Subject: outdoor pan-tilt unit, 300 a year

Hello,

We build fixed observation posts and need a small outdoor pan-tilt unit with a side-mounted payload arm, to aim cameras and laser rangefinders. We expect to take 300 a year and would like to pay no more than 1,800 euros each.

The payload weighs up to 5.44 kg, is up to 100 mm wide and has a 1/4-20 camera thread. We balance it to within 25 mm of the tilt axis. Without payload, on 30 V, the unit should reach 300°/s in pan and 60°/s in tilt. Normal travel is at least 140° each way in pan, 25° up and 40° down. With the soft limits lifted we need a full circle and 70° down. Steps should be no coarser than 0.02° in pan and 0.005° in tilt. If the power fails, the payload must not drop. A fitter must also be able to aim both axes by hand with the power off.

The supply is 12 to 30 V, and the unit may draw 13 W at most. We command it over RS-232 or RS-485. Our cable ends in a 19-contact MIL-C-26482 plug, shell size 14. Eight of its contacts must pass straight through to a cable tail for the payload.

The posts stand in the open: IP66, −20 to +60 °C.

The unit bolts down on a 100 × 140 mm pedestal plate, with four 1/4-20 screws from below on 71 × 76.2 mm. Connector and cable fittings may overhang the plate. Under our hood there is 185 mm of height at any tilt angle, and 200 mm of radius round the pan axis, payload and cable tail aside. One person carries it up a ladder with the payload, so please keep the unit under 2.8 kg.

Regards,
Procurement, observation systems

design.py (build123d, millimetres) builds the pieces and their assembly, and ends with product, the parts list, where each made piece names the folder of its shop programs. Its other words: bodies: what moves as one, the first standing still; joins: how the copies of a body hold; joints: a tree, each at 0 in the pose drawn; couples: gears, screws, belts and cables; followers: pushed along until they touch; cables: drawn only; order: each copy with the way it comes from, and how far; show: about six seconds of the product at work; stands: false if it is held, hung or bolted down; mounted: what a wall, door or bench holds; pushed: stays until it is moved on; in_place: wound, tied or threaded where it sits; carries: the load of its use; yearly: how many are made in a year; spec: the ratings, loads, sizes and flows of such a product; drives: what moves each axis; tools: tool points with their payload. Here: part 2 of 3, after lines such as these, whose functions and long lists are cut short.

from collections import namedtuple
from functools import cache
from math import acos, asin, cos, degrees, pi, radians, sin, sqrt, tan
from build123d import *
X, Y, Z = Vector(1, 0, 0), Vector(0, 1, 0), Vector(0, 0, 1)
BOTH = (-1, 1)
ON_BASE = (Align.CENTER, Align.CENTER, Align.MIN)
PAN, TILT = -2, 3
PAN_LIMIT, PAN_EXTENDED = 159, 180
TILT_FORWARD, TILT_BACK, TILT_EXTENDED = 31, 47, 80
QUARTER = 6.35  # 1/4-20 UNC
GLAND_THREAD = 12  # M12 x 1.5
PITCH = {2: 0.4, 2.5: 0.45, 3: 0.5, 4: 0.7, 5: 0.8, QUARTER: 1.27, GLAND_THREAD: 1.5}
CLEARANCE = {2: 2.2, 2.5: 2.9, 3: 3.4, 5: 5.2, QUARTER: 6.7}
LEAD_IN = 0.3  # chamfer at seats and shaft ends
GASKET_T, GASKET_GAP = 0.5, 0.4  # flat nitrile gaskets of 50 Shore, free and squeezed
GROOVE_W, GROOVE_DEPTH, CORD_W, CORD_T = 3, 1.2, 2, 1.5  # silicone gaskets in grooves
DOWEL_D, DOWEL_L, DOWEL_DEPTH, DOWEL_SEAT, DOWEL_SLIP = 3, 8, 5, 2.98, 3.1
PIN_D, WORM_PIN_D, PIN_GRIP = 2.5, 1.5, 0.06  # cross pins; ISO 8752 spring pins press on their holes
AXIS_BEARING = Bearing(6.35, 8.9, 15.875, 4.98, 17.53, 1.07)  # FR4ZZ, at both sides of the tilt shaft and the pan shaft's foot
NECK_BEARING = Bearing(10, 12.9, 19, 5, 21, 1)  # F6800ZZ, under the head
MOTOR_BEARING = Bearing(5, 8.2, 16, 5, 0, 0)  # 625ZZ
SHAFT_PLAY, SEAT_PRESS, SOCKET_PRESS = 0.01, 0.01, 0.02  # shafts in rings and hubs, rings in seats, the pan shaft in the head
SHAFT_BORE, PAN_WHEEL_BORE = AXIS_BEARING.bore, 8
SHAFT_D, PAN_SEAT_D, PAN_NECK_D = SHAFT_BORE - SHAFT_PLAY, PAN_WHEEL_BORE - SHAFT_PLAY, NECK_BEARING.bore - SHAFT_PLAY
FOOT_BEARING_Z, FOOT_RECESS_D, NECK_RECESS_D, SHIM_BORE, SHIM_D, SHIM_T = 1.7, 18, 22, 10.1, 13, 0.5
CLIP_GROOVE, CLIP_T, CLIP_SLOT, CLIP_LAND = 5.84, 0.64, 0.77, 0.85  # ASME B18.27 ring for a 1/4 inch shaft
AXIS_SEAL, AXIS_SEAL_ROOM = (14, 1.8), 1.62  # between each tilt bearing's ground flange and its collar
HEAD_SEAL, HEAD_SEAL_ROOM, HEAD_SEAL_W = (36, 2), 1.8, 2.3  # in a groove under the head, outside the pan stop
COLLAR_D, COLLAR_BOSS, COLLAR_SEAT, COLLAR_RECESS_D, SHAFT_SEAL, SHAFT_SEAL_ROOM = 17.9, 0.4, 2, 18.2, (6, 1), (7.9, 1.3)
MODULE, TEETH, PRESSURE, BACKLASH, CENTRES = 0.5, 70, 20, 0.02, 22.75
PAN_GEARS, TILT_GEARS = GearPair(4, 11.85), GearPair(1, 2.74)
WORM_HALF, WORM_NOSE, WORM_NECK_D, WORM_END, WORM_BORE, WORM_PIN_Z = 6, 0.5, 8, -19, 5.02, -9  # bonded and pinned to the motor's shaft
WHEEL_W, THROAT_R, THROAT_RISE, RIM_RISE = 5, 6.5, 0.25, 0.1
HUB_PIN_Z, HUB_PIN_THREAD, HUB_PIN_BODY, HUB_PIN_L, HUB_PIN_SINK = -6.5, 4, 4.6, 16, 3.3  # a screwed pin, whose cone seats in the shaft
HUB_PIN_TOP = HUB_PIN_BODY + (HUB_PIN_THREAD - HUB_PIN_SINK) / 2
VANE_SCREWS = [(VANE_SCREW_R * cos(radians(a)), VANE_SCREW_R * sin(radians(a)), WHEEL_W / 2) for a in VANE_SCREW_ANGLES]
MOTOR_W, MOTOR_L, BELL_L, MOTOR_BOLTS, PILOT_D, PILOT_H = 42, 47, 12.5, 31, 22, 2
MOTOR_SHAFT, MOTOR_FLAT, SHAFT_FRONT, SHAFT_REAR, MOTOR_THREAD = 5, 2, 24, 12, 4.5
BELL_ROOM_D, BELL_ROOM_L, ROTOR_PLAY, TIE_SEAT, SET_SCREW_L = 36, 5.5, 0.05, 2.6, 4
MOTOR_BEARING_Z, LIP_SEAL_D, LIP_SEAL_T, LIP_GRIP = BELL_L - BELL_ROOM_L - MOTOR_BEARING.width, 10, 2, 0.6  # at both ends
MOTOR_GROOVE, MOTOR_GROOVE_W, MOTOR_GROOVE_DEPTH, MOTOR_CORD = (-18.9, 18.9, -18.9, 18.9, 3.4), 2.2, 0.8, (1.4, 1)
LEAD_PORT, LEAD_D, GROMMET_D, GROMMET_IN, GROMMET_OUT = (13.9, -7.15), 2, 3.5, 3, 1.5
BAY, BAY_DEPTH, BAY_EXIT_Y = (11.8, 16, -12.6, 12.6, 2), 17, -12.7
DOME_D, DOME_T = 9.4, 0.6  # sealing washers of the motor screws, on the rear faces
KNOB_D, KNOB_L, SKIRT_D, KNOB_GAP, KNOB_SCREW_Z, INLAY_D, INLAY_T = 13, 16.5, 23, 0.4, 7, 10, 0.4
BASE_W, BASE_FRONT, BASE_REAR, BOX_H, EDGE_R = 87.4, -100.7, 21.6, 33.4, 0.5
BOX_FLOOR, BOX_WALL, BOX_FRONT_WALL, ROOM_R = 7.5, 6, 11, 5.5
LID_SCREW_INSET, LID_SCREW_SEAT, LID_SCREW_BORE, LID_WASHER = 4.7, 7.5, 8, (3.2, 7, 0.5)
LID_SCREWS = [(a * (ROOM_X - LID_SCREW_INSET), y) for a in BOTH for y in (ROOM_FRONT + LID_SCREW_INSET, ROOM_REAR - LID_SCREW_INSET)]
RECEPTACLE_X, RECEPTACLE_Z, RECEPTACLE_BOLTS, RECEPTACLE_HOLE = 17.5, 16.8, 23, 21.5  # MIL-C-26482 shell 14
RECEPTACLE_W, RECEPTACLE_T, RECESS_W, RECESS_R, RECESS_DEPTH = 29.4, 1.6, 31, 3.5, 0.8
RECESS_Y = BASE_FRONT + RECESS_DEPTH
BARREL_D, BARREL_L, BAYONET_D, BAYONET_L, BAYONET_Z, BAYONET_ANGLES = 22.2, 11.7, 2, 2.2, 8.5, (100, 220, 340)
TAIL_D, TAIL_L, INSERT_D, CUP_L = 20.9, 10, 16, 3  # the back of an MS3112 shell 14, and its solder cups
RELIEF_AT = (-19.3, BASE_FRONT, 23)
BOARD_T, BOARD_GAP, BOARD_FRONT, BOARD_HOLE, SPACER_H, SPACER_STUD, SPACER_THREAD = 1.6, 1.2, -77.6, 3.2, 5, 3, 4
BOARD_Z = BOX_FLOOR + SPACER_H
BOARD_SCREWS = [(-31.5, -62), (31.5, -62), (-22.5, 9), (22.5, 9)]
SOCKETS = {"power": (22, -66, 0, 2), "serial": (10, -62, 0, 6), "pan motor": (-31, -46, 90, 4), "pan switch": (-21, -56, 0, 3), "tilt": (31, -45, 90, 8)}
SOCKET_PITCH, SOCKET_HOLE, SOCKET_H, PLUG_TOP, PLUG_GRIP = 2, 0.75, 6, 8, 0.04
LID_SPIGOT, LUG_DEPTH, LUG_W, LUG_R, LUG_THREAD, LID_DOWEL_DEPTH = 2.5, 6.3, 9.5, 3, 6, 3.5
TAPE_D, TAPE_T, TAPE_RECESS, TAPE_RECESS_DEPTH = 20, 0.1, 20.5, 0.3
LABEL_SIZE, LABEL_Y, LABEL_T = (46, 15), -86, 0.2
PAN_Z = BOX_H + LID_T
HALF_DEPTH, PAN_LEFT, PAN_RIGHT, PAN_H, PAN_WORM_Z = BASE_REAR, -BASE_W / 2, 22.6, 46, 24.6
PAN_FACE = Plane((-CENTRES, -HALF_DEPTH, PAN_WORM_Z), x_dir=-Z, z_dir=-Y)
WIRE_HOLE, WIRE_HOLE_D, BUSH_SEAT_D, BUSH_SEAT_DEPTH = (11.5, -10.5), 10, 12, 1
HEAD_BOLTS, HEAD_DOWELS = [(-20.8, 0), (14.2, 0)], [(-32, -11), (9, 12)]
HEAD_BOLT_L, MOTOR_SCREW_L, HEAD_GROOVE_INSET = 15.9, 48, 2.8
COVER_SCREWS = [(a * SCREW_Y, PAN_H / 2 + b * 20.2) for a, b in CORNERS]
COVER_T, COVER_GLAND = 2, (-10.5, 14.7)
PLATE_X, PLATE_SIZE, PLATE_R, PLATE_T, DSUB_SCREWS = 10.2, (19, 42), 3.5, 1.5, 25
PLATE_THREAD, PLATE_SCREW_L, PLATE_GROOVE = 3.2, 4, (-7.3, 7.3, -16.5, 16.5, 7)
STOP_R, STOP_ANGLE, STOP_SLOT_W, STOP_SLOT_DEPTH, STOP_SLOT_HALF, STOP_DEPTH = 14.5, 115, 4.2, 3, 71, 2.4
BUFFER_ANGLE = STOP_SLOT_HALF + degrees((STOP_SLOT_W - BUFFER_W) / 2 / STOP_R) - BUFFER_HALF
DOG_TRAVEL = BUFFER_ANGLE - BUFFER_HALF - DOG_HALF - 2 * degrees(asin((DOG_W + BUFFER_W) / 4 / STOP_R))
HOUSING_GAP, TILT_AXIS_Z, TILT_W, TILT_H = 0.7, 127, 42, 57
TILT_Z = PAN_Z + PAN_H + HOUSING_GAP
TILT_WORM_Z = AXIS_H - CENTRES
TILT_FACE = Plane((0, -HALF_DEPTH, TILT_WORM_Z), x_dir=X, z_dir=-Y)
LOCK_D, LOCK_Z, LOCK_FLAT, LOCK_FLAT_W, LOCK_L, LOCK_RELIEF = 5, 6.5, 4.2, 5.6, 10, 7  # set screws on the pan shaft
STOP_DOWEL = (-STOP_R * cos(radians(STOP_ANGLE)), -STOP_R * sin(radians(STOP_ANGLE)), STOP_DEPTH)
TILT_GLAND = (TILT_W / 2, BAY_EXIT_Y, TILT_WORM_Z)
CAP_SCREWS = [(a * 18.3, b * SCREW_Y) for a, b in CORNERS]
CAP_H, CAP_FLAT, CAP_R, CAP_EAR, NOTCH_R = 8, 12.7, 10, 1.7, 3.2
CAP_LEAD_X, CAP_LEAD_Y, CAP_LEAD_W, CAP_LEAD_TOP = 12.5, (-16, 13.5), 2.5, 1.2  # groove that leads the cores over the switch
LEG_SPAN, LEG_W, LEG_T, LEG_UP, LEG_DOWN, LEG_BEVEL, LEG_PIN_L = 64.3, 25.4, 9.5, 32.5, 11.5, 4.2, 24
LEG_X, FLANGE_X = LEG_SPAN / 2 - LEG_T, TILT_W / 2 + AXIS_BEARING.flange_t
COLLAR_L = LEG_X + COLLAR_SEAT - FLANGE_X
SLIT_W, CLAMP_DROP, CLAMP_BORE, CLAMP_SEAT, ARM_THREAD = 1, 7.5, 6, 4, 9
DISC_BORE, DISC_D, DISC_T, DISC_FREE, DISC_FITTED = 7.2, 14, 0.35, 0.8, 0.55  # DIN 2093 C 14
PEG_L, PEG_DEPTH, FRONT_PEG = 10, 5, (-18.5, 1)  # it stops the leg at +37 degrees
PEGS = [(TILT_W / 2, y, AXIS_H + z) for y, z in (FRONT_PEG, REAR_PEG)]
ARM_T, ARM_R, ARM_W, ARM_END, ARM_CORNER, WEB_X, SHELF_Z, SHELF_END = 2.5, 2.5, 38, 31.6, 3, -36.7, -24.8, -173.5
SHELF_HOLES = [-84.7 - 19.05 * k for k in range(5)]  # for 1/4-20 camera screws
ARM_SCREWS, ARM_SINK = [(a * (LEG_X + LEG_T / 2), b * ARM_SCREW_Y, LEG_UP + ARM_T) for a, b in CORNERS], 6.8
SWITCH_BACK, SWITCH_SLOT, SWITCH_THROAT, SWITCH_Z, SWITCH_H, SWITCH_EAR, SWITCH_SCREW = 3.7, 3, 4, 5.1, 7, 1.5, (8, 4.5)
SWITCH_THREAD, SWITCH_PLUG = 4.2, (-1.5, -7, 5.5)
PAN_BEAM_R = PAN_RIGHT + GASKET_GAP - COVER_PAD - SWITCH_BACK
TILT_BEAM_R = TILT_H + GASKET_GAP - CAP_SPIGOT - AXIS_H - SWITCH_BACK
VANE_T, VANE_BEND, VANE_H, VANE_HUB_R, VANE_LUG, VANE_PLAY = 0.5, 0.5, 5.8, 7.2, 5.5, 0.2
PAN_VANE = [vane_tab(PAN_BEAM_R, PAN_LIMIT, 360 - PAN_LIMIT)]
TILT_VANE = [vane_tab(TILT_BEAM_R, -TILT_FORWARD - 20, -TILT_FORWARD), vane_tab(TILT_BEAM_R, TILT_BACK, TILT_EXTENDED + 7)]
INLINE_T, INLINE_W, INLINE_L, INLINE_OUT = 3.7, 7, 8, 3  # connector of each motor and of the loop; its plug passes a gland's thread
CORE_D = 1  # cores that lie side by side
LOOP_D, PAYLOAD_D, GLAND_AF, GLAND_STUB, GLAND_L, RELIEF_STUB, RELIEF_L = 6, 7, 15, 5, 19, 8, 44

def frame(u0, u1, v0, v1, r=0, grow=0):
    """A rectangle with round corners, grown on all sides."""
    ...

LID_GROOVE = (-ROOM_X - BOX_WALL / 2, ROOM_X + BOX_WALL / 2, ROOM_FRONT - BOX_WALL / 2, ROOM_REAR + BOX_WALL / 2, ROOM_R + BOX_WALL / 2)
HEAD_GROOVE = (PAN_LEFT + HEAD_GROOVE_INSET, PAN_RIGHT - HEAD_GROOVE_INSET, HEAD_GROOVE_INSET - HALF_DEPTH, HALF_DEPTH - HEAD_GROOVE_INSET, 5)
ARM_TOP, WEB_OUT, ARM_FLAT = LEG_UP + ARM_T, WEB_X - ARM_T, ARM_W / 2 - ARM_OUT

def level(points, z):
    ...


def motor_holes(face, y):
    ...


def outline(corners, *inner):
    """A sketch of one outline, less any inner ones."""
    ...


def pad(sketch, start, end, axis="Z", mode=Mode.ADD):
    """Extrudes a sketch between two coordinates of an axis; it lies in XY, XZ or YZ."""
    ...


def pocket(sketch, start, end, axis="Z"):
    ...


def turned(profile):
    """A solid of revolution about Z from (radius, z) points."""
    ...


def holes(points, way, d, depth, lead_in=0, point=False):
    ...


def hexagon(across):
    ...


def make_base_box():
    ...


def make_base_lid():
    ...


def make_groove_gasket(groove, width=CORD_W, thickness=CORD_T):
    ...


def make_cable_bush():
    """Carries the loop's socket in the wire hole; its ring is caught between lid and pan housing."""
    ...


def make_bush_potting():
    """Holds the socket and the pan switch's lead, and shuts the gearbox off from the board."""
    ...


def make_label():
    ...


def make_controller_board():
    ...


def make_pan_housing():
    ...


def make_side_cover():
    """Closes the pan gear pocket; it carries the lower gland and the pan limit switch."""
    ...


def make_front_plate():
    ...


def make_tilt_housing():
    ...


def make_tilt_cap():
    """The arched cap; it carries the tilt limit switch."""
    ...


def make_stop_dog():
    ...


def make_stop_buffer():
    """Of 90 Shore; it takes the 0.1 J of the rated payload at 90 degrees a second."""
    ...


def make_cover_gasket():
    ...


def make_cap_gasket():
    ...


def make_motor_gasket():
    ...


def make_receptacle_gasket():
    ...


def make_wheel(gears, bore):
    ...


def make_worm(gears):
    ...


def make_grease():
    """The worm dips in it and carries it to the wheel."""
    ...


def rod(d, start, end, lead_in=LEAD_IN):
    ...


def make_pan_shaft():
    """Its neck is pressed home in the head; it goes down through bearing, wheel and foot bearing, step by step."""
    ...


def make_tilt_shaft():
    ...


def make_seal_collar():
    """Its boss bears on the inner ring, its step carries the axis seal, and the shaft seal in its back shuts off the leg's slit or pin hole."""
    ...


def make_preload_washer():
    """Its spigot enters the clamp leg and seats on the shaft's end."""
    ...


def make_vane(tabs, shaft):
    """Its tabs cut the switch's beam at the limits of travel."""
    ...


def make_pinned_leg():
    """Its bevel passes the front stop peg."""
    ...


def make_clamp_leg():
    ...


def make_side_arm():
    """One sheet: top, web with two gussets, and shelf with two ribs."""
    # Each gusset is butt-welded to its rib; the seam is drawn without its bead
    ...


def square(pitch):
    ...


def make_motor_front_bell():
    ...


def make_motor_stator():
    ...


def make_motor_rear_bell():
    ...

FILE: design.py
def make_motor_rotor():
    with BuildPart() as rotor:
        add(rod(MOTOR_SHAFT, -SHAFT_FRONT, MOTOR_L + SHAFT_REAR))
        add(rod(22, BELL_L, MOTOR_L - BELL_L))
        add(rod(MOTOR_BEARING.inner_d, BELL_L - BELL_ROOM_L, MOTOR_L - BELL_L + BELL_ROOM_L))
        holes([(MOTOR_SHAFT / 2, 0, -HALF_DEPTH - WORM_PIN_Z)], -X, WORM_PIN_D, MOTOR_SHAFT)
        pocket(outline(frame(MOTOR_FLAT, MOTOR_SHAFT, -MOTOR_SHAFT, MOTOR_SHAFT)), MOTOR_L + 4, MOTOR_L + SHAFT_REAR)
    return rotor.part


def make_lip_seal():
    """Its lip leans toward -Z, and is drawn into the shaft that it presses on."""
    lip, rim = (MOTOR_SHAFT - LIP_GRIP) / 2, LIP_SEAL_D / 2
    return turned([(rim, 0), (rim, LIP_SEAL_T), (lip + 0.7, LIP_SEAL_T), (lip, 0.5), (lip + 0.5, 0.2), (lip + 1.1, 1.3), (rim - 0.7, 1.3), (rim - 0.7, 0)])


def make_knob():
    r = KNOB_D / 2
    with BuildPart() as knob:
        add(turned([(0, 0), (SKIRT_D / 2, 0), (SKIRT_D / 2, 0.8), (r, 2.8), (r, KNOB_L - 1.8), (r - 0.9, KNOB_L), (0, KNOB_L)]))
        with Locations((0, 0, 9.5)), PolarLocations(r + 0.15, 24):
            Cylinder(0.45, KNOB_L, align=ON_BASE, mode=Mode.SUBTRACT)
        holes([(0, 0, 0)], Z, MOTOR_SHAFT, SHAFT_REAR)
        holes([(0, 0, KNOB_L)], -Z, INLAY_D, INLAY_T)
        holes([(r, 0, KNOB_SCREW_Z)], -X, 3, r)
    return knob.part


def make_disc(d, thickness):
    with BuildPart() as disc:
        Cylinder(d / 2, thickness, align=ON_BASE)
    return disc.part


def hex_collar(start, end):
    r = GLAND_AF / 2
    with BuildPart() as collar:
        pad(hexagon(GLAND_AF), start, end)
        add(turned([(0, start), (r - 0.1, start), (r + 1.4, start + 0.9), (r + 1.4, end - 0.9), (r - 0.1, end), (0, end)]), mode=Mode.INTERSECT)
    return collar.part


def make_gland():
    r = GLAND_THREAD / 2
    with BuildPart() as gland:
        add(turned([(0, -GLAND_STUB), (r, -GLAND_STUB), (r, 7), (7.3, 7), (7.3, GLAND_L, 3.4), (0, GLAND_L)]))
        add([hex_collar(0, 4.8), hex_collar(6.5, 15)])
        holes([(0, 0, GLAND_L)], -Z, LOOP_D, GLAND_L + GLAND_STUB)
        holes([(0, 0, -GLAND_STUB)], Z, 8, GLAND_STUB + 4)
    return gland.part


def make_strain_relief():
    r, root, pitch, turns, taper = GLAND_THREAD / 2, 16, 4.2, 6, 2.2
    with BuildPart() as relief:
        with BuildLine() as path:
            Helix(pitch, pitch * turns, 5.4, center=(0, 0, root), cone_angle=-taper)
        sweep(Plane.XZ * outline(frame(4.6, 6.4, root - 1.1, root + 1.1, 0.4)), path.line, is_frenet=True)
        add(turned([(0, -RELIEF_STUB), (r, -RELIEF_STUB), (r, 7), (7, 7), (7, root + 0.5, 1), (0, root + 0.5)]))
        add(rod(11.4, root + pitch * turns - 0.5, RELIEF_L, 0.6))
        add([hex_collar(0, 5), hex_collar(6, 13.5)])
        holes([(0, 0, RELIEF_L)], -Z, PAYLOAD_D, RELIEF_L + RELIEF_STUB)
    return relief.part


def bayonets():
    return [Rot(0, 0, angle) * Pos(BARREL_D / 2 - 0.8, 0, BAYONET_Z) * Rot(0, 90, 0) for angle in BAYONET_ANGLES]


def make_receptacle_shell():
    with BuildPart() as shell:
        with BuildSketch():
            RectangleRounded(RECEPTACLE_W, RECEPTACLE_W, 3)
        extrude(amount=RECEPTACLE_T)
        add([rod(BARREL_D, 0.5, BARREL_L), rod(BARREL_D + 1.2, 0.5, 2.8), rod(TAIL_D, -TAIL_L, 1)])
        with Locations(bayonets()):
            Cylinder(BAYONET_D / 2, BAYONET_L, align=ON_BASE, mode=Mode.SUBTRACT)
        with Locations((0, 0, 3)), Locations([Rot(0, 0, a) for a in (15, 55, 120, 170, 270)]), Locations((9.5, 0)):
            Box(1.8, 1.8, 10, align=ON_BASE, mode=Mode.SUBTRACT)  # keyways
        holes([(0, 0, 3)], Z, 19.2, 10)
        holes([(0, 0, -TAIL_L)], Z, INSERT_D, TAIL_L + BARREL_L)
        holes(level(square(RECEPTACLE_BOLTS), 0), Z, 3, RECEPTACLE_T)
    return shell.part


def make_receptacle_insert():
    contacts = [(3.3 * (k - (4 - abs(row)) / 2), 2.86 * row) for row in range(-2, 3) for k in range(5 - abs(row))]
    with BuildPart() as insert:
        add([rod(INSERT_D, -TAIL_L, 4), rod(16.8, 3, 11.5)])
        with Locations(level(contacts, -TAIL_L - CUP_L)):
            Cylinder(0.8, CUP_L, align=ON_BASE)  # solder cups
        holes(level(contacts, 11.5), -Z, 1.2, 8, LEAD_IN)
    return insert.part


def make_limit_switch():
    """Origin at the mouth of the slot; it is screwed down by its +X face."""
    y, z = SWITCH_SCREW
    with BuildPart() as switch:
        pad(outline(frame(-SWITCH_BACK, SWITCH_BACK, -2, 2)), 0, SWITCH_H)
        pad(outline(frame(-y - 2.3, y + 2.3, 2 * z - SWITCH_H, SWITCH_H, 2)), SWITCH_BACK - SWITCH_EAR, SWITCH_BACK, "X")
        pad(outline(frame(-4, 1, -5, -2)), SWITCH_THROAT, SWITCH_H)
        pocket(outline(frame(-SWITCH_SLOT / 2, SWITCH_SLOT / 2, -2, 2)), 0, SWITCH_THROAT)
        add(make_switch_plug(0), mode=Mode.SUBTRACT)
        holes([(SWITCH_BACK, a * y, z) for a in BOTH], -X, CLEARANCE[2], SWITCH_EAR)
    return switch.part


@cache
def make_switch_plug(grip=PLUG_GRIP):
    (x, y, z), half = SWITCH_PLUG, 2 + grip / 2
    keyed = [(half, -1), (half, 0.4), (1.4, 1), (-1.4, 1), (-half, 0.4), (-half, -1)]
    with BuildPart() as plug:
        pad(Pos(x, z) * outline(keyed), y, -2, "Y")
    return plug.part


@cache
def make_plug(ways, grip=PLUG_GRIP):
    half = (SOCKET_PITCH * ways + grip) / 2
    with BuildPart() as plug:
        pad(outline(frame(-half - 0.4, half + 0.4, -2.3, 1.2)), 1.5, SOCKET_H)
        pad(outline(frame(-half + 1.5, half - 1.5, 1.2, 1.7)), 2, SOCKET_H)  # key
        pad(outline(frame(-half - 0.9, half + 0.9, -2.8, 1.7)), SOCKET_H, PLUG_TOP)
    return plug.part


def inline_section():
    return outline(frame(-INLINE_T / 2, INLINE_T / 2, -INLINE_W / 2, INLINE_W / 2, 0.9))


@cache
def make_inline_plug(grip=PLUG_GRIP):
    half = (INLINE_W + grip) / 2 - 0.8
    with BuildPart() as plug:
        pad(outline([(1.3, -half), (1.3, half), (-0.6, half), (-1.3, half - 0.7), (-1.3, 0.7 - half), (-0.6, -half)]), -3, INLINE_OUT)
    return plug.part


@cache
def make_inline_socket():
    """Origin at its mouth."""
    with BuildPart() as socket:
        pad(inline_section(), -INLINE_L, 0)
        add(make_inline_plug(0), mode=Mode.SUBTRACT)
    return socket.part


def make_socket(ways):
    half = SOCKET_PITCH * ways / 2
    with BuildPart() as socket:
        pad(outline(frame(-half - 0.95, half + 0.95, -2.8, 1.7)), 0, SOCKET_H)
        add(make_plug(ways, 0), mode=Mode.SUBTRACT)
        with GridLocations(SOCKET_PITCH, 0, ways, 1):
            Box(0.5, 0.5, 3.4, align=(Align.CENTER, Align.CENTER, Align.MAX))
    return socket.part


# Standard parts

@cache
def make_ring(bore, outside, thickness):
    return turned(frame(bore / 2, outside / 2, 0, thickness))


@cache
def make_outer_ring(bearing):
    """With its balls and shields; a flange lies at z = 0."""
    _, inner_d, d, width, flange_d, flange_t = bearing
    r, inner, race = d / 2, inner_d / 2 + ROTOR_PLAY, d / 2 - 1.1
    rim = [(flange_d / 2, 0), (flange_d / 2, flange_t), (r, flange_t)] if flange_t else [(r - LEAD_IN, 0), (r, LEAD_IN)]
    return turned([(inner, 0.3), (race, 0.3), (race, 0), *rim, (r, width - LEAD_IN), (r - LEAD_IN, width), (race, width), (race, width - 0.3), (inner, width - 0.3)])


def make_inner_ring(bearing):
    return make_ring(bearing.bore, bearing.inner_d, bearing.width)


def make_disc_spring():
    """At its free height."""
    return turned([(DISC_BORE / 2, 0), (DISC_D / 2, DISC_FREE - DISC_T), (DISC_D / 2, DISC_FREE), (DISC_BORE / 2, DISC_T)])


def make_o_ring(bore, cord):
    with BuildPart() as ring:
        Torus((bore + cord) / 2, cord / 2)
    return ring.part


def make_dome_washer():
    return turned([(1.6, 0), (DOME_D / 2, 0), (DOME_D / 2, 0.2), (3.5, DOME_T), (1.6, DOME_T)])


def make_clip():
    with BuildPart() as clip:
        with BuildSketch():
            with Locations((-0.2, 0)):
                Circle(CLIP_GROOVE / 2 + 0.75)
            with Locations([(3.8, a * 1.3) for a in BOTH]):
                Circle(1.1)
                Circle(0.5, mode=Mode.SUBTRACT)
            Circle(CLIP_GROOVE / 2, mode=Mode.SUBTRACT)
            Rectangle(6, 0.6, align=(Align.MIN, Align.CENTER), mode=Mode.SUBTRACT)
        extrude(amount=CLIP_T)
    return clip.part


def make_spring_pin(d, length):
    """As fitted, still pressing on its hole."""
    with BuildPart() as pin:
        add(rod(d + PIN_GRIP, 0, length, 0.2))
        holes([(0, 0, 0)], Z, 0.6 * d, length)
        pocket(outline(frame(0, d, -0.1, 0.1)), 0, length)
    return pin.part


def make_spacer():
    with BuildPart() as spacer:
        pad(hexagon(5.5), 0, SPACER_H)
        add(rod(3, -SPACER_STUD, 0.4))
        holes([(0, 0, SPACER_H)], -Z, 3, SPACER_THREAD)
    return spacer.part


def screw(d, length, head, key=0, cross_recess=0):
    """head: (radius, z) points from the shank to the crown's rim."""
    top = head[-1][1]
    with BuildPart() as part:
        add(turned([(0, -length), (0.38 * d, -length), (d / 2, 0.12 * d - length), *head, (0, top)]))
        if key:
            pocket(hexagon(key), top - 0.4 * d, top)
        if cross_recess:
            slot = outline([(-cross_recess / 2, top), (-0.15 * d, top - 0.5 * d), (0.15 * d, top - 0.5 * d), (cross_recess / 2, top)])
            for axis in "XY":
                pocket(slot, -0.12 * d, 0.12 * d, axis)
    return part.part


@cache
def make_cap_screw(d, length):
    across, key = {2.5: (4.5, 2), 3: (5.5, 2.5), QUARTER: (9.5, 4.76)}[d]
    return screw(d, length, [(d / 2, 0), (across / 2, 0), (across / 2, 0.9 * d), (across / 2 - 0.1 * d, d)], key)


@cache
def make_button_screw(d, length):
    across, high, key = {2.5: (4.7, 1.4, 1.5), 3: (5.7, 1.65, 2)}[d]
    return screw(d, length, [(d / 2, 0), (across / 2, 0), (across / 2, 0.15 * high), (0.43 * across, 0.65 * high, d / 2), (0.22 * across, high)], key)


@cache
def make_pan_screw(d, length):
    across, high = {2: (4, 1.6), 3: (5.6, 2.4)}[d]
    return screw(d, length, [(d / 2, 0), (across / 2, 0), (across / 2, high, 0.5 * high)], cross_recess=0.56 * across)


def make_truss_screw(length):
    return screw(3, length, [(1.5, 0), (3.45, 0), (3.45, 0.3), (2, 1.9, 3), (0.5, 1.9)], cross_recess=3)


@cache
def make_countersunk_screw(length):
    return screw(3, length, [(1.5, -1.86), (3.36, 0)], 2)


@cache
def make_set_screw(d, length):
    return screw(d, length, [(d / 2, 0)], d / 2)


def make_hub_pin():
    """A set screw with a long ground point; origin where its cone meets the shaft's crest."""
    body, point, tip = HUB_PIN_THREAD / 2, (PIN_D - SHAFT_PLAY) / 2, HUB_PIN_TOP - HUB_PIN_L
    with BuildPart() as pin:
        add(turned([(0, HUB_PIN_TOP), (body, HUB_PIN_TOP), (body, HUB_PIN_TOP - HUB_PIN_BODY), (point, point - HUB_PIN_SINK / 2),
                    (point, tip + 0.6), (point - 0.6, tip), (0, tip)]))
        pocket(hexagon(body), HUB_PIN_TOP - body, HUB_PIN_TOP)
    return pin.part


# Frames of the assembly

def toward(point, way, x_dir=None):
    """Stands a piece at the point with its +Z along the way."""
    return Plane(point, x_dir=x_dir, z_dir=way).location


FOOT = Pos(0, 0, PAN_Z)
TURN = Rot(0, 0, PAN)
HEAD = TURN * Pos(0, 0, TILT_Z)
CROSSING = TURN * Pos(0, 0, TILT_AXIS_Z)
BRACKET = CROSSING * Rot(TILT, 0, 0)
COVER = FOOT * Pos(PAN_RIGHT + GASKET_GAP, 0, 0)
CAP = HEAD * Pos(0, 0, TILT_H + GASKET_GAP)
PLATE = FOOT * toward((PLATE_X, -HALF_DEPTH, PAN_WORM_Z), -Y, X)
RECEPTACLE = toward((RECEPTACLE_X, RECESS_Y - GASKET_GAP, RECEPTACLE_Z), -Y, X)
PAN_RATIO, TILT_RATIO = PAN_GEARS.ratio, -TILT_GEARS.ratio
MESHES = [FOOT * Pos(-CENTRES, 0, PAN_WORM_Z), HEAD * Pos(0, 0, TILT_WORM_Z)]
FACES = [(FOOT, PAN_FACE), (HEAD, TILT_FACE)]
MOTORS = [at * face.location for at, face in FACES]
MOTOR_ENDS = [at * end for at in MOTORS for end in (Location(), toward((0, 0, MOTOR_L), -Z))]
BUSH = Pos(*WIRE_HOLE, PAN_Z - BUSH_SEAT_DEPTH)
INLINES = [*[at * toward((*LEAD_PORT, -GROMMET_OUT - INLINE_L), -Z, X) for at in MOTORS], FOOT * Pos(*WIRE_HOLE, INLINE_L)]
WORMS = [MESHES[0] * toward((0, 0, 0), Y, X) * Rot(0, 0, PAN * PAN_RATIO), MESHES[1] * toward((0, 0, 0), Y, Z) * Rot(0, 0, TILT * TILT_RATIO)]
ROTORS = [worm * toward((0, 0, -HALF_DEPTH), -Z, X) for worm in WORMS]
KNOBS = [rotor * Pos(0, 0, MOTOR_L + KNOB_GAP) for rotor in ROTORS]
HOMES = [FOOT * Pos(0, 0, PAN_WORM_Z), CROSSING * toward((0, 0, 0), X, Z)]
WHEELS = [HOMES[0] * Rot(0, 0, PAN), HOMES[1] * Rot(0, 0, TILT)]
SWITCHES = [HOMES[0] * Pos(PAN_BEAM_R, 0, SWITCH_Z), HOMES[1] * Pos(TILT_BEAM_R, 0, SWITCH_Z)]
NECK = FOOT * toward((0, 0, PAN_H + NECK_BEARING.flange_t), -Z)
SIDES = [CROSSING * toward((a * FLANGE_X, 0, 0), X * -a) for a in BOTH]
FLANGES = [FOOT * Pos(0, 0, FOOT_BEARING_Z), *SIDES]
HEADERS = {name: Pos(x, y, BOARD_Z + BOARD_T) * Rot(0, 0, turn) for name, (x, y, turn, _) in SOCKETS.items()}
GLANDS = [COVER * toward((COVER_T, *COVER_GLAND), X, Y), HEAD * toward(TILT_GLAND, X, Y)]

if __name__ == "__main__":
    front_bell, stator, rear_bell, rotor = make_motor_front_bell(), make_motor_stator(), make_motor_rear_bell(), make_motor_rotor()
    motor_gasket, dome_washer, knob, gland = make_motor_gasket(), make_dome_washer(), make_knob(), make_gland()
    switch, dowel, spacer, collar = make_limit_switch(), rod(DOWEL_D, 0, DOWEL_L), make_spacer(), make_seal_collar()
    buffer, grease, hub_pin, lip_seal = make_stop_buffer(), make_grease(), make_hub_pin(), make_lip_seal()
    tie_screw, motor_screw, cover_screw = make_pan_screw(3, 37), make_truss_screw(MOTOR_SCREW_L), make_cap_screw(2.5, 8)
    assembly = Compound(children=[
        Location() * make_base_box(),  # Base box-1
        Pos(0, 0, BOX_H) * make_base_lid(),  # Base lid-1
        Pos(0, 0, BOX_H - GROOVE_DEPTH) * make_groove_gasket(LID_GROOVE),  # Lid gasket-1
        Pos(0, 0, PAN_Z - GROOVE_DEPTH) * make_groove_gasket(HEAD_GROOVE),  # Head gasket-1
        Pos(0, LABEL_Y, PAN_Z) * make_label(),  # Label-1
        *[toward(p, -Z) * make_ring(*LID_WASHER) for p in level(LID_SCREWS, LID_SCREW_SEAT)],  # Lid washer
        *[toward(p, -Z) * make_cap_screw(3, 25) for p in level(LID_SCREWS, LID_SCREW_SEAT - LID_WASHER[2])],  # Lid screw
        *[toward(p, -Z) * make_cap_screw(QUARTER, HEAD_BOLT_L) for p in level(HEAD_BOLTS, BOX_H - LID_SPIGOT)],  # Head bolt
        BUSH * make_cable_bush(),  # Cable bush-1
        BUSH * make_bush_potting(),  # Bush potting-1
        *[Pos(p) * spacer for p in level(BOARD_SCREWS, BOX_FLOOR)],  # Spacer
        Pos(0, 0, BOARD_Z) * make_controller_board(),  # Controller board-1
        *[Pos(p) * make_pan_screw(3, 5) for p in level(BOARD_SCREWS, BOARD_Z + BOARD_T)],  # Board screw
        HEADERS["power"] * make_socket(2),  # Power socket-1
        HEADERS["power"] * make_plug(2),  # Power plug-1
        HEADERS["serial"] * make_socket(6),  # Serial socket-1
        HEADERS["serial"] * make_plug(6),  # Serial plug-1
        HEADERS["pan motor"] * make_socket(4),  # Pan motor socket-1
        HEADERS["pan motor"] * make_plug(4),  # Pan motor plug-1
        HEADERS["pan switch"] * make_socket(3),  # Pan switch socket-1
        HEADERS["pan switch"] * make_plug(3),  # Pan switch plug-1
        HEADERS["tilt"] * make_socket(8),  # Tilt socket-1
        HEADERS["tilt"] * make_plug(8),  # Tilt plug-1
        RECEPTACLE * Pos(0, 0, -GASKET_GAP) * make_receptacle_gasket(),  # Receptacle gasket-1
        RECEPTACLE * make_receptacle_shell(),  # Receptacle shell-1
        RECEPTACLE * make_receptacle_insert(),  # Receptacle insert-1
        *[RECEPTACLE * at * make_disc(BAYONET_D, BAYONET_L) for at in bayonets()],  # Bayonet pin
        *[RECEPTACLE * Pos(p) * cover_screw for p in level(square(RECEPTACLE_BOLTS), RECEPTACLE_T)],  # Receptacle screw
        toward(RELIEF_AT, -Y, X) * make_strain_relief(),  # Strain relief-1
        FOOT * make_pan_housing(),  # Pan housing-1
        *[FOOT * Pos(p) * dowel for p in level(HEAD_DOWELS, DOWEL_DEPTH - DOWEL_L)],  # Head dowel
        FOOT * toward((PAN_RIGHT, 0, 0), X, Y) * make_cover_gasket(),  # Cover gasket-1
        COVER * make_side_cover(),  # Side cover-1
        *[COVER * toward((COVER_T, y, z), X) * cover_screw for y, z in COVER_SCREWS],  # Cover screw
        PLATE * Pos(0, 0, -GROOVE_DEPTH) * make_groove_gasket(PLATE_GROOVE),  # Plate gasket-1
        PLATE * make_front_plate(),  # Front plate-1
        *[PLATE * Pos(0, a * DSUB_SCREWS / 2, PLATE_T) * make_button_screw(2.5, PLATE_SCREW_L) for a in BOTH],  # Plate screw
        NECK * make_outer_ring(NECK_BEARING),  # Neck bearing outer ring-1
        NECK * make_inner_ring(NECK_BEARING),  # Neck bearing inner ring-1
        FOOT * Pos(0, 0, FOOT_BEARING_Z - CLIP_T) * make_clip(),  # Shaft clip-1
        FOOT * Pos(0, 0, -TAPE_T) * make_disc(TAPE_D, TAPE_T),  # Foil tape-1
        FOOT * Pos(0, 0, PAN_H - STOP_SLOT_DEPTH) * Rot(0, 0, STOP_ANGLE - 90) * make_stop_dog(),  # Stop dog-1
        *[FOOT * Pos(0, 0, PAN_H - STOP_SLOT_DEPTH) * Rot(0, 0, STOP_ANGLE - 90 + a * BUFFER_ANGLE) * buffer for a in BOTH],  # Stop buffer
        *[at * make_outer_ring(AXIS_BEARING) for at in FLANGES],  # Flanged bearing outer ring
        *[at * make_inner_ring(AXIS_BEARING) for at in FLANGES],  # Flanged bearing inner ring
        NECK * Pos(0, 0, -SHIM_T) * make_ring(SHIM_BORE, SHIM_D, SHIM_T),  # Shim-1
        FOOT * Pos(0, 0, PAN_H + HEAD_SEAL_ROOM / 2) * make_o_ring(*HEAD_SEAL),  # Head seal-1
        *[at * collar for at in SIDES],  # Seal collar
        *[at * Pos(0, 0, SHAFT_SEAL_ROOM[1] / 2 - COLLAR_L) * make_o_ring(*SHAFT_SEAL) for at in SIDES],  # Shaft seal
        *[at * Pos(0, 0, -AXIS_SEAL_ROOM / 2) * make_o_ring(*AXIS_SEAL) for at in SIDES],  # Axis seal
        SIDES[0] * Pos(0, 0, -COLLAR_L - DISC_FITTED) * make_disc_spring(),  # Preload spring-1
        WHEELS[0] * make_pan_shaft(),  # Pan shaft-1
        WHEELS[0] * make_wheel(PAN_GEARS, PAN_WHEEL_BORE),  # Pan wheel-1

        WHEELS[0] * Pos(0, 0, WHEEL_W / 2) * make_vane(PAN_VANE, NECK_BEARING.bore),  # Pan vane-1
        WORMS[0] * make_worm(PAN_GEARS),  # Pan worm-1
        WHEELS[1] * make_tilt_shaft(),  # Tilt shaft-1
        WHEELS[1] * make_wheel(TILT_GEARS, SHAFT_BORE),  # Tilt wheel-1
        WHEELS[1] * Pos(0, 0, WHEEL_W / 2) * make_vane(TILT_VANE, SHAFT_BORE),  # Tilt vane-1
        WORMS[1] * make_worm(TILT_GEARS),  # Tilt worm-1
        *[at * Pos(0, 0, -HALF_DEPTH) * grease for at in MOTORS],  # Gear grease
        *[at * toward((d / 2, 0, HUB_PIN_Z), X) * hub_pin for at, d in zip(WHEELS, (PAN_SEAT_D, SHAFT_D))],  # Hub pin
        *[at * Pos(p) * make_pan_screw(2, 5) for at in WHEELS for p in level(VANE_SCREWS, WHEEL_W / 2 + VANE_T)],  # Vane screw
        *[at * switch for at in SWITCHES],  # Optical sensor
        *[at * make_switch_plug() for at in SWITCHES],  # Sensor plug
        *[at * toward((SWITCH_BACK - SWITCH_EAR, a * SWITCH_SCREW[0], SWITCH_SCREW[1]), -X) * make_pan_screw(2, 5) for at in SWITCHES for a in BOTH],  # Sensor screw
        *[at * front_bell for at in MOTORS],  # Motor front bell
        *[at * stator for at in MOTORS],  # Motor stator
        *[at * rear_bell for at in MOTORS],  # Motor rear bell
        *[at * Pos(p) * tie_screw for at in MOTORS for p in level(square(MOTOR_BOLTS), MOTOR_L - TIE_SEAT)],  # Motor tie screw
        *[at * Pos(*LEAD_PORT, -GROMMET_OUT) * make_ring(LEAD_D, GROMMET_D, GROMMET_IN + GROMMET_OUT) for at in MOTORS],  # Motor grommet
        *[at * rotor for at in ROTORS],  # Motor rotor
        *[at * Pos(0, 0, MOTOR_BEARING_Z) * make_outer_ring(MOTOR_BEARING) for at in MOTOR_ENDS],  # Motor bearing outer ring
        *[at * Pos(0, 0, MOTOR_BEARING_Z) * make_inner_ring(MOTOR_BEARING) for at in MOTOR_ENDS],  # Motor bearing inner ring
        *[at * Pos(0, 0, z) * lip_seal for at, z in zip(MOTOR_ENDS, 2 * (-PILOT_H, 0))],  # Motor seal
        *[at * Pos(0, 0, -MOTOR_GROOVE_DEPTH) * motor_gasket for at in MOTORS],  # Motor gasket
        *[at * toward(p, Y) * dome_washer for at, face in FACES for p in motor_holes(face, HALF_DEPTH)],  # Dome washer
        *[at * toward(p, Y) * motor_screw for at, face in FACES for p in motor_holes(face, HALF_DEPTH + DOME_T)],  # Rear screw
        *[at * toward((-WORM_NECK_D / 2, 0, WORM_PIN_Z), X) * make_spring_pin(WORM_PIN_D, WORM_NECK_D) for at in WORMS],  # Worm pin
        *[at * knob for at in KNOBS],  # Knob
        *[at * Pos(0, 0, KNOB_L - INLAY_T) * make_disc(INLAY_D, INLAY_T) for at in KNOBS],  # Knob inlay
        *[at * toward((MOTOR_FLAT + SET_SCREW_L, 0, KNOB_SCREW_Z), X) * make_set_screw(3, SET_SCREW_L) for at in KNOBS],  # Knob screw
        HEAD * make_tilt_housing(),  # Tilt housing-1
        HEAD * Pos(*STOP_DOWEL[:2], 0) * dowel,  # Stop dowel-1
        *[HEAD * toward((0, a * (LOCK_FLAT + LOCK_L), LOCK_Z), Y * a) * make_set_screw(LOCK_D, LOCK_L) for a in BOTH],  # Lock screw
        *[HEAD * toward(p, X) * Pos(0, 0, -PEG_DEPTH) * rod(DOWEL_D, 0, PEG_L) for p in PEGS],  # Stop peg
        *[at * make_inline_socket() for at in INLINES],  # Inline socket
        *[at * make_inline_plug() for at in INLINES],  # Inline plug
        *[at * gland for at in GLANDS],  # Gland
        CAP * Pos(0, 0, -GASKET_GAP) * make_cap_gasket(),  # Cap gasket-1
        CAP * make_tilt_cap(),  # Tilt cap-1
        *[CAP * Pos(p) * cover_screw for p in level(CAP_SCREWS, CAP_EAR)],  # Cap screw
        BRACKET * Pos(LEG_X, 0, 0) * make_pinned_leg(),  # Pinned leg-1
        BRACKET * toward((LEG_X + LEG_T / 2, -LEG_PIN_L / 2, 0), Y) * make_spring_pin(PIN_D, LEG_PIN_L),  # Leg pin-1
        BRACKET * Pos(-LEG_X, 0, 0) * make_clamp_leg(),  # Clamp leg-1
        BRACKET * toward((-LEG_X - LEG_T / 2, LEG_W / 2 - CLAMP_SEAT, -CLAMP_DROP), Y) * make_cap_screw(3, 16),  # Clamp screw-1
        BRACKET * toward((-LEG_SPAN / 2, 0, 0), X) * make_preload_washer(),  # Preload washer-1
        BRACKET * toward((WEB_OUT, 0, 0), -X) * make_button_screw(3, 14),  # Preload screw-1
        BRACKET * make_side_arm(),  # Side arm-1
        *[BRACKET * Pos(p) * Pos(0, 0, -0.04) * make_countersunk_screw(10) for p in ARM_SCREWS],  # Arm screw
    ])


# Product

def copies(name, *numbers):
    return [f"{name}-{n}" for n in numbers]


def four(name, group=1):
    return copies(name, *range(4 * group - 3, 4 * group + 1))


def two(name, group=1):
    return copies(name, 2 * group - 1, 2 * group)


def spot(at, point=(0, 0, 0)):
    return (at * Pos(point)).position


def heading(at, way):
    return spot(at, way) - spot(at)


def made(folder, material, finish):
    return {"folder": folder, "material": material, "finish": finish}


def bought(name, finish="stainless steel", **more):
    return {"bought": name, "finish": finish, **more}


def thread(d, start, end, male=False):
    return {"male": male, "d": d, "pitch": PITCH[d], "from": start, "to": end}


def put(names, way=None, travel=30):
    return {"put": [names] if isinstance(names, str) else names, **({"from": way, "travel": travel} if way else {})}


def lead(body, at, d, finish, corners):
    """A bundle of cores along straight runs, with a bend of over three diameters at each corner."""
    points = [spot(at, c) for c in corners]
    ways = [(b - a).normalized() for a, b in zip(points, points[1:])]
    through = [[body, points[0], ways[0]]]
    for corner, before, after in zip(points[1:], ways, ways[1:]):
        back = 3.2 * d * tan(radians(before.get_angle(after)) / 2)
        through += [[body, corner - before * back, before], [body, corner + after * back, after]]
    return {"d": d, "finish": finish, "through": through + [[body, points[-1], ways[-1]]]}


def drop(name, along=0):
    """The last two corners of a lead that comes down into a plug on the board."""
    end = spot(HEADERS[name], (along, -0.5, PLUG_TOP))
    return [(end.X, end.Y, LEAD_Z), end]


def round_the_bay(n):
    """The corners of a lead from a motor's plug to the hole in its bay's outer wall."""
    (u, v), turn = LEAD_PORT, CORE_D - BAY_DEPTH
    return [spot(INLINES[n - 1], Z * INLINE_OUT), *[spot(MOTORS[n - 1], p) for p in ((u, v, turn), (u, 0, turn), (u, 0, -HALF_DEPTH - BAY_EXIT_Y))]]


def motor_case(n):
    return [f"Motor front bell-{n}", f"Motor stator-{n}", f"Motor rear bell-{n}", f"Motor grommet-{n}", *four("Motor tie screw", n),
            *two("Motor bearing outer ring", n), *two("Motor seal", n)]


def motor_rotor(n):
    return [f"Motor rotor-{n}", *two("Motor bearing inner ring", n)]


def rotor_body(axis, n):
    return [*motor_rotor(n), f"{axis} worm-1", f"Worm pin-{n}", f"Knob-{n}", f"Knob inlay-{n}", f"Knob screw-{n}"]


def bearing(n, name="Flanged"):
    return [f"{name} bearing outer ring-{n}", f"{name} bearing inner ring-{n}"]


def gear_steps(axis, n):
    """Grease; the motor with worm and knob, plugged in before it goes on; then the wheel with its vane, slid into mesh."""
    out, cross_hole = heading(MOTORS[n - 1], Z), heading(WORMS[n - 1], X)
    face, opening = heading(HOMES[n - 1], Z), heading(HOMES[n - 1], X)
    return [
        {"group": f"{axis} drive", "steps": [
            put([*motor_case(n), *motor_rotor(n)]), put(f"{axis} worm-1", -out), put(f"Worm pin-{n}", cross_hole),
            put([f"Knob-{n}", f"Knob inlay-{n}"], out), put(f"Knob screw-{n}", cross_hole), put(f"Inline socket-{n}", -out), put(f"Inline plug-{n}", -out)]},
        put(f"Gear grease-{n}", opening, 60), put(f"Motor gasket-{n}", out),
        put(f"@{axis} drive", out, 40), put(four("Dome washer", n), -out), put(four("Rear screw", n), -out, 60),
        {"group": f"{axis} gear", "steps": [put(f"{axis} wheel-1"), put(f"{axis} vane-1", face), put(two("Vane screw", n), face)]},
        put(f"@{axis} gear", opening, 50)]


def sensor_steps(n):
    inward = heading(SWITCHES[n - 1], -X)
    return [put(f"Optical sensor-{n}", inward), put(two("Sensor screw", n), inward), put(f"Sensor plug-{n}", heading(SWITCHES[n - 1], -Y))]


ALUMINIUM, BLACK, BRUSHED = "aluminium 6061-T6", "#34333a anodised aluminium", "#55525e anodised aluminium"
MOTOR = "NEMA 17 hybrid stepper motor 42 x 47, sealed to IP66, 1.8 deg, 1.68 A, 1.65 ohm, 2.8 mH, 0.44 Nm, double shaft, captive bearings"
KNOB = "skirted control knob 23 mm for a 5 mm shaft"
RECEPTACLE_NAME = "MS3112E14-19S box-mount receptacle connector, MIL-C-26482, 7.5 A"
FLANGED, NECK_NAME = "FR4ZZ flanged ball bearing 6.35 x 15.875 x 4.98", "F6800ZZ flanged ball bearing 10 x 19 x 5"
RIGHT, REAR, UP, LEG_FRONT = heading(TURN, X), heading(TURN, Y), heading(BRACKET, Z), heading(BRACKET, -Y)
SOCKET_NAMES = [name.capitalize() for name in SOCKETS]
PAYLOAD_KG, PAYLOAD_AT = 5.44, spot(BRACKET, (SHELF_HOLES[2], 0, SHELF_Z))
LOOP_PATH = [((110, -12.5, 95.5), (1, 0, -0.5)), ((125.5, -12, 84), (1, 0, -1.05)), ((137.7, -12, 56), (0, 0, -1)),
             ((131, -11.5, 42.3), (-1, 0, -0.9)), ((111, -11, 34.3), (-1, 0, -0.08)), ((89.5, -10.5, 37.3), (-1, 0, 0.3)), ((68, -10.5, 45.2), (-1, 0, 0.38))]
PAYLOAD_PATH = [(-172, 19.9, 0.15), (-211, 13.5, 0.19), (-248, 6.2, 0.17), (-280, PAYLOAD_D / 2, 0)]
LEAD_Z = BOARD_Z + BOARD_T + PLUG_TOP + 6.6
TILT_SWITCH_PLUG, CAP_LEAD_Z = spot(HEAD.inverse() * SWITCHES[1], SWITCH_PLUG), TILT_H + GASKET_GAP + CAP_LEAD_TOP - CORE_D

product = {
    "name": "Pan-tilt unit with side-mount arm",
    "yearly": 300,
    "pieces": {
        "Base box": made("base_box", ALUMINIUM, BRUSHED),
        "Base lid": made("base_lid", ALUMINIUM, BRUSHED),
        "Pan housing": made("pan_housing", ALUMINIUM, BLACK),
        "Side cover": made("side_cover", ALUMINIUM, BLACK),
        "Front plate": made("front_plate", "aluminium 5052-H32", "#1c1c1e anodised aluminium"),
        "Tilt housing": made("tilt_housing", ALUMINIUM, BLACK),
        "Tilt cap": made("tilt_cap", ALUMINIUM, BLACK),
        "Pinned leg": made("pinned_leg", ALUMINIUM, BLACK),
        "Clamp leg": made("clamp_leg", ALUMINIUM, BLACK),
        "Side arm": made("side_arm", "structural steel S355", "#3a393f paint"),
        "Pan shaft": made("pan_shaft", "stainless steel 420", "stainless steel"),
        "Tilt shaft": made("tilt_shaft", "stainless steel 420", "stainless steel"),
        "Pan wheel": made("pan_wheel", "phosphor bronze", "bronze"),
        "Tilt wheel": made("tilt_wheel", "phosphor bronze", "bronze"),
        "Pan worm": made("pan_worm", "case-hardening steel 16MnCr5", "steel"),
        "Tilt worm": made("tilt_worm", "case-hardening steel 16MnCr5", "steel"),
        "Pan vane": made("pan_vane", "stainless steel 304", "stainless steel"),
        "Tilt vane": made("tilt_vane", "stainless steel 304", "stainless steel"),
        "Stop dog": made("stop_dog", "phosphor bronze", "bronze"),
        "Seal collar": made("seal_collar", "stainless steel 303", "stainless steel"),
        "Preload washer": made("preload_washer", "stainless steel 303", "stainless steel"),
        "Stop buffer": made("stop_buffer", "rubber NBR", "black rubber"),
        "Cable bush": made("cable_bush", ALUMINIUM, "aluminium"),
        **{f"{n} gasket": made(f"{n.lower()}_gasket", "silicone", "#b5452f rubber") for n in ("Lid", "Head", "Plate")},
        **{f"{n} gasket": made(f"{n.lower()}_gasket", "rubber NBR", "black rubber") for n in ("Cover", "Cap", "Motor", "Receptacle")},
        "Label": made("label", "PET", "black plastic"),
        "Controller board": made("controller_board", "FR4", "green plastic"),
        "Motor front bell": bought(MOTOR, "#434857 paint", grams=43, threads=[thread(3, (x, y, 0), (x, y, MOTOR_THREAD)) for x, y in square(MOTOR_BOLTS)]),
        "Motor stator": bought(MOTOR, "#38363a paint", grams=186),
        "Motor rear bell": bought(MOTOR, "#434857 paint", grams=40),
        "Motor tie screw": bought(MOTOR, "blackened steel", grams=2),
        "Motor grommet": bought(MOTOR, "black rubber", material="rubber NBR", grams=0.1),
        "Motor rotor": bought(MOTOR, "steel", grams=73),
        "Motor bearing outer ring": bought(MOTOR, "steel", grams=3.8),
        "Motor bearing inner ring": bought(MOTOR, "steel", grams=1.2),
        "Motor seal": bought(MOTOR, "black rubber", material="rubber FKM", grams=0.2),
        "Knob": bought(KNOB, "black plastic", material="bakelite", grams=4, threads=[thread(3, (KNOB_D / 2, 0, KNOB_SCREW_Z), (MOTOR_FLAT, 0, KNOB_SCREW_Z))]),
        "Knob inlay": bought(KNOB, "aluminium", grams=0.1),
        "Receptacle shell": bought(RECEPTACLE_NAME, "#222222 paint", grams=12),
        "Receptacle insert": bought(RECEPTACLE_NAME, "#77777a plastic", grams=10),
        "Bayonet pin": bought(RECEPTACLE_NAME, grams=0.05),
        "Gland": bought(f"nylon cable gland M12 x 1.5, IP68, for 3 to 6.5 mm cable, thread cut to {GLAND_STUB} mm", "black plastic", material="PA6", grams=4,
                        threads=[thread(GLAND_THREAD, (0, 0, 0), (0, 0, -GLAND_STUB), True)]),
        "Strain relief": bought("nylon spiral cable gland M12 x 1.5, IP68, for 4 to 7 mm cable", "black plastic", material="PA6", grams=5,
                                threads=[thread(GLAND_THREAD, (0, 0, 0), (0, 0, -RELIEF_STUB), True)]),
        "Optical sensor": bought("slotted optical sensor, 3 mm slot, Schmitt output, 5 V 20 mA", "black plastic", grams=1),
        "Inline socket": bought("keyed in-line connector socket, 2 x 4 contacts at 1.25 mm, 2 A", "white plastic", grams=0.3),
        "Inline plug": bought("keyed plug, 2 x 4 contacts at 1.25 mm, 2 A", "white plastic", grams=0.1),
        "Sensor plug": bought("JST SHR-03V plug, 1 A", "white plastic", grams=0.1),
        **{f"{name.capitalize()} socket": bought(f"JST B{ways}B-PH-K header, 2 A", "white plastic", grams=0.1 * ways) for name, (*_, ways) in SOCKETS.items()},
        **{f"{name.capitalize()} plug": bought(f"JST PHR-{ways} plug, 2 A", "white plastic", grams=0.1 * ways) for name, (*_, ways) in SOCKETS.items()},
        "Flanged bearing outer ring": bought(FLANGED, grams=4),
        "Flanged bearing inner ring": bought(FLANGED, grams=1.1),
        "Neck bearing outer ring": bought(NECK_NAME, grams=4.2),
        "Neck bearing inner ring": bought(NECK_NAME, grams=1.9),
        "Shim": bought("stainless shim washer 10.1 x 13 x 0.5", grams=0.2),
        "Preload spring": bought("stainless disc spring DIN 2093 C 14, 14 x 7.2 x 0.35, 0.8 high", grams=0.3, flexible=True),
        "Head seal": bought("ORING 36x2", "black rubber", material="rubber NBR"),
        "Axis seal": bought("ORING 14x1.8", "black rubber", material="rubber NBR"),
        "Shaft seal": bought("ORING 6x1", "black rubber", material="rubber NBR"),
        "Gear grease": bought("synthetic worm gear grease with PTFE, NLGI 2, -40 to 150 C", "#d9c27a plastic", grams=2),
        "Bush potting": bought("polyurethane potting compound", "black plastic", grams=0.3),
        "Shaft clip": bought("stainless external circlip 5100-25, for a 1/4 inch shaft", grams=0.1, flexible=True),
        "Foil tape": bought("self-adhesive aluminium foil disc 20 x 0.1", "aluminium", grams=0.1),
        "Head dowel": bought("ISO2338 3x8"),
        "Stop dowel": bought("hardened stainless dowel pin ISO 8734 C1, 3 x 8", grams=0.4),
        "Stop peg": bought("hardened stainless dowel pin ISO 8734 C1, 3 x 10", grams=0.55),
        "Hub pin": bought("hardened socket set screw M4 x 16 with a long ground point of 2.5", "blackened steel", grams=0.8,
                          threads=[thread(HUB_PIN_THREAD, (0, 0, HUB_PIN_TOP), (0, 0, HUB_PIN_TOP - HUB_PIN_BODY), True)]),
        "Worm pin": bought("hardened stainless slotted spring pin ISO 8752 C, 1.5 x 8", grams=0.1),
        "Leg pin": bought("hardened stainless slotted spring pin ISO 8752 C, 2.5 x 24", grams=0.6),
        "Spacer": bought("hexagon spacer M3 x 5, male-female, 3 mm stud", "brass", grams=1,
                         threads=[thread(3, (0, 0, 0), (0, 0, -SPACER_STUD), True), thread(3, (0, 0, SPACER_H), (0, 0, SPACER_H - SPACER_THREAD))]),
        "Head bolt": bought("stainless socket cap screw 1/4-20 UNC x 5/8", grams=6, threads=[thread(QUARTER, (0, 0, 0), (0, 0, -HEAD_BOLT_L), True)]),
        "Dome washer": bought("stainless bonded sealing washer 3.2 x 9.4 x 0.6", grams=0.3),
        "Lid washer": bought("NYLON M3", "white plastic"),
        "Lid screw": bought("ISO4762 M3x25"),
        "Board screw": bought("ISO7045 M3x5"),
        "Receptacle screw": bought("ISO4762 M2.5x8"),
        "Cover screw": bought("ISO4762 M2.5x8"),
        "Cap screw": bought("ISO4762 M2.5x8"),
        "Plate screw": bought("stainless button head sealing screw M2.5 x 4", grams=0.3,  # the O-ring under its head is not drawn
                              threads=[thread(2.5, (0, 0, 0), (0, 0, -PLATE_SCREW_L), True)]),
        "Rear screw": bought("stainless truss head screw JIS B1111 M3 x 48, cut to length", grams=2.5, threads=[thread(3, (0, 0, 0), (0, 0, -MOTOR_SCREW_L), True)]),
        "Vane screw": bought("ISO7045 M2x5"),
        "Sensor screw": bought("ISO7045 M2x5"),
        "Knob screw": bought("ISO4026 M3x4"),
        "Lock screw": bought("ISO4026 M5x10"),
        "Clamp screw": bought("ISO4762 M3x16"),
        "Preload screw": bought("ISO7380 M3x14"),
        "Arm screw": bought("ISO10642 M3x10", "#3a393f paint"),
    },
    "bodies": {
        "base": ["Base box-1"],
        "pan rotor": rotor_body("Pan", 1),
        "stop dog": ["Stop dog-1"],
        "head": ["Tilt housing-1", "Pan shaft-1", "Pan wheel-1", "Pan vane-1", "Hub pin-1", *two("Vane screw"), "Shaft clip-1", "Shim-1",
                 "Neck bearing inner ring-1", "Flanged bearing inner ring-1", *copies("Flanged bearing outer ring", 2, 3), "Head seal-1", "Gear grease-2",
                 "Stop dowel-1", *two("Lock screw"), *two("Stop peg"), "Gland-2", "Cap gasket-1", "Tilt cap-1", *four("Cap screw"),
                 "Optical sensor-2", "Sensor plug-2", *two("Sensor screw", 2), "Inline socket-2", "Inline plug-2",
                 *motor_case(2), "Motor gasket-2", *four("Dome washer", 2), *four("Rear screw", 2)],
        "tilt rotor": rotor_body("Tilt", 2),
        "bracket": ["Side arm-1", "Tilt shaft-1", "Tilt wheel-1", "Tilt vane-1", "Hub pin-2", *two("Vane screw", 2), *two("Seal collar"), *two("Shaft seal"),
                    *copies("Flanged bearing inner ring", 2, 3), "Pinned leg-1", "Leg pin-1", "Clamp leg-1", "Clamp screw-1",
                    *two("Axis seal"), "Preload spring-1", "Preload washer-1", "Preload screw-1", *four("Arm screw")],
    },
    # The inner rings slide on their shafts, held endwise by clip, shim and collars. All screws are set with medium thread locker.
    "joins": [
        ["Neck bearing outer ring-1", "Pan housing-1", "press"],
        *[[f"Flanged bearing outer ring-{n}", f"{axis} housing-1", "press"] for n, axis in enumerate(("Pan", "Tilt", "Tilt"), 1)],
        *[[f"Flanged bearing outer ring-{n}", "Tilt housing-1", "glue"] for n in (2, 3)],  # anaerobic sealant under the flange and in the seat, against water
        ["Pan shaft-1", "Tilt housing-1", "press"],
        *[[pin, "Pan housing-1", "press"] for pin in two("Head dowel")],
        *[[pin, "Tilt housing-1", "press"] for pin in ("Stop dowel-1", *two("Stop peg"))],
        *[[f"Worm pin-{n}", part, "press"] for n, axis in enumerate(("Pan", "Tilt"), 1) for part in (f"{axis} worm-1", f"Motor rotor-{n}")],
        *[[f"{axis} worm-1", f"Motor rotor-{n}", "glue"] for n, axis in enumerate(("Pan", "Tilt"), 1)],  # retaining compound
        ["Leg pin-1", "Pinned leg-1", "press"],
        ["Leg pin-1", "Tilt shaft-1", "press"],
        ["Clamp leg-1", "Tilt shaft-1", "clamp"],
        ["Foil tape-1", "Pan housing-1", "glue"],
        *[[buffer, "Pan housing-1", "glue"] for buffer in two("Stop buffer")],
        *[[f"Inline socket-{n}", f"Motor grommet-{n}", "glue"] for n in (1, 2)],
        *[[part, "Bush potting-1", "glue"] for part in ("Inline socket-3", "Cable bush-1")],
        ["Cable bush-1", "Pan housing-1", "glue"],  # sealant
        *[[f"Inline plug-{n}", f"Inline socket-{n}", "press"] for n in (1, 2, 3)],
        *[[screw, "Tilt housing-1", "glue"] for screw in two("Lock screw")],  # thread sealant
        ["Label-1", "Base lid-1", "glue"],
        *[[f"{name} socket-1", "Controller board-1", "solder"] for name in SOCKET_NAMES],
        *[[f"{name} plug-1", f"{name} socket-1", "press"] for name in SOCKET_NAMES],
        *[[f"Sensor plug-{n}", f"Optical sensor-{n}", "press"] for n in (1, 2)],
    ],
    "joints": [
        {"name": "pan", "type": "hinge", "on": "base", "moves": "head", "at": spot(HEAD), "axis": Z, "range": [-PAN_EXTENDED - PAN, PAN_EXTENDED - PAN]},
        {"name": "tilt", "type": "hinge", "on": "head", "moves": "bracket", "at": spot(CROSSING), "axis": RIGHT, "range": [-TILT_EXTENDED - TILT, TILT_FORWARD - TILT]},
        {"name": "pan motor", "type": "hinge", "on": "base", "moves": "pan rotor", "at": spot(MOTORS[0]), "axis": Y},
        {"name": "tilt motor", "type": "hinge", "on": "head", "moves": "tilt rotor", "at": spot(MOTORS[1]), "axis": REAR},
        {"name": "stop dog", "type": "hinge", "on": "base", "moves": "stop dog", "at": spot(HEAD), "axis": Z, "range": [-DOG_TRAVEL, DOG_TRAVEL]},
    ],
    "couples": [
        {"follows": "pan motor", "drive": "pan", "ratio": PAN_RATIO, "between": ["Pan worm-1", "Pan wheel-1"], "starts": PAN_GEARS.starts},
        {"follows": "tilt motor", "drive": "tilt", "ratio": TILT_RATIO, "between": ["Tilt worm-1", "Tilt wheel-1"]},
    ],
    "followers": [{"joint": "stop dog", "between": ["Stop dog-1", "Stop dowel-1"], "pushed": True}],
    # The pan motor gives 0.26 N m; the tilt motor is held to 0.18, so that teeth, pins and pegs bear a stall. The lip seals take 0.012.
    # The greased meshes pass 70% and 35%, and the O-rings take 0.15 N m in pan and 0.05 in tilt.
    # The speeds are the unloaded ones at 30 V, against 17 and 14 V of back EMF; two thirds of them remain at 12 V.
    # Within 13 W, one axis at a time gives its rated torque up to 90 and 38 degrees a second; the controller ramps down before the limits.
    # Without power the tilt worm locks itself. In pan, detent and seals hold 1 N m, and stop the rated payload from 90 degrees a second in 6 degrees.
    "drives": [
        {"joint": "pan", "by": ["Motor stator-1", "Motor rotor-1"], "rated": 2, "peak": 2.8, "speed": 300, "brake": False},
        {"joint": "tilt", "by": ["Motor stator-2", "Motor rotor-2"], "rated": 2.5, "peak": 4, "speed": 60, "brake": False},
    ],
    "tools": [{"on": "Side arm-1", "at": PAYLOAD_AT, "payload_kg": PAYLOAD_KG}],
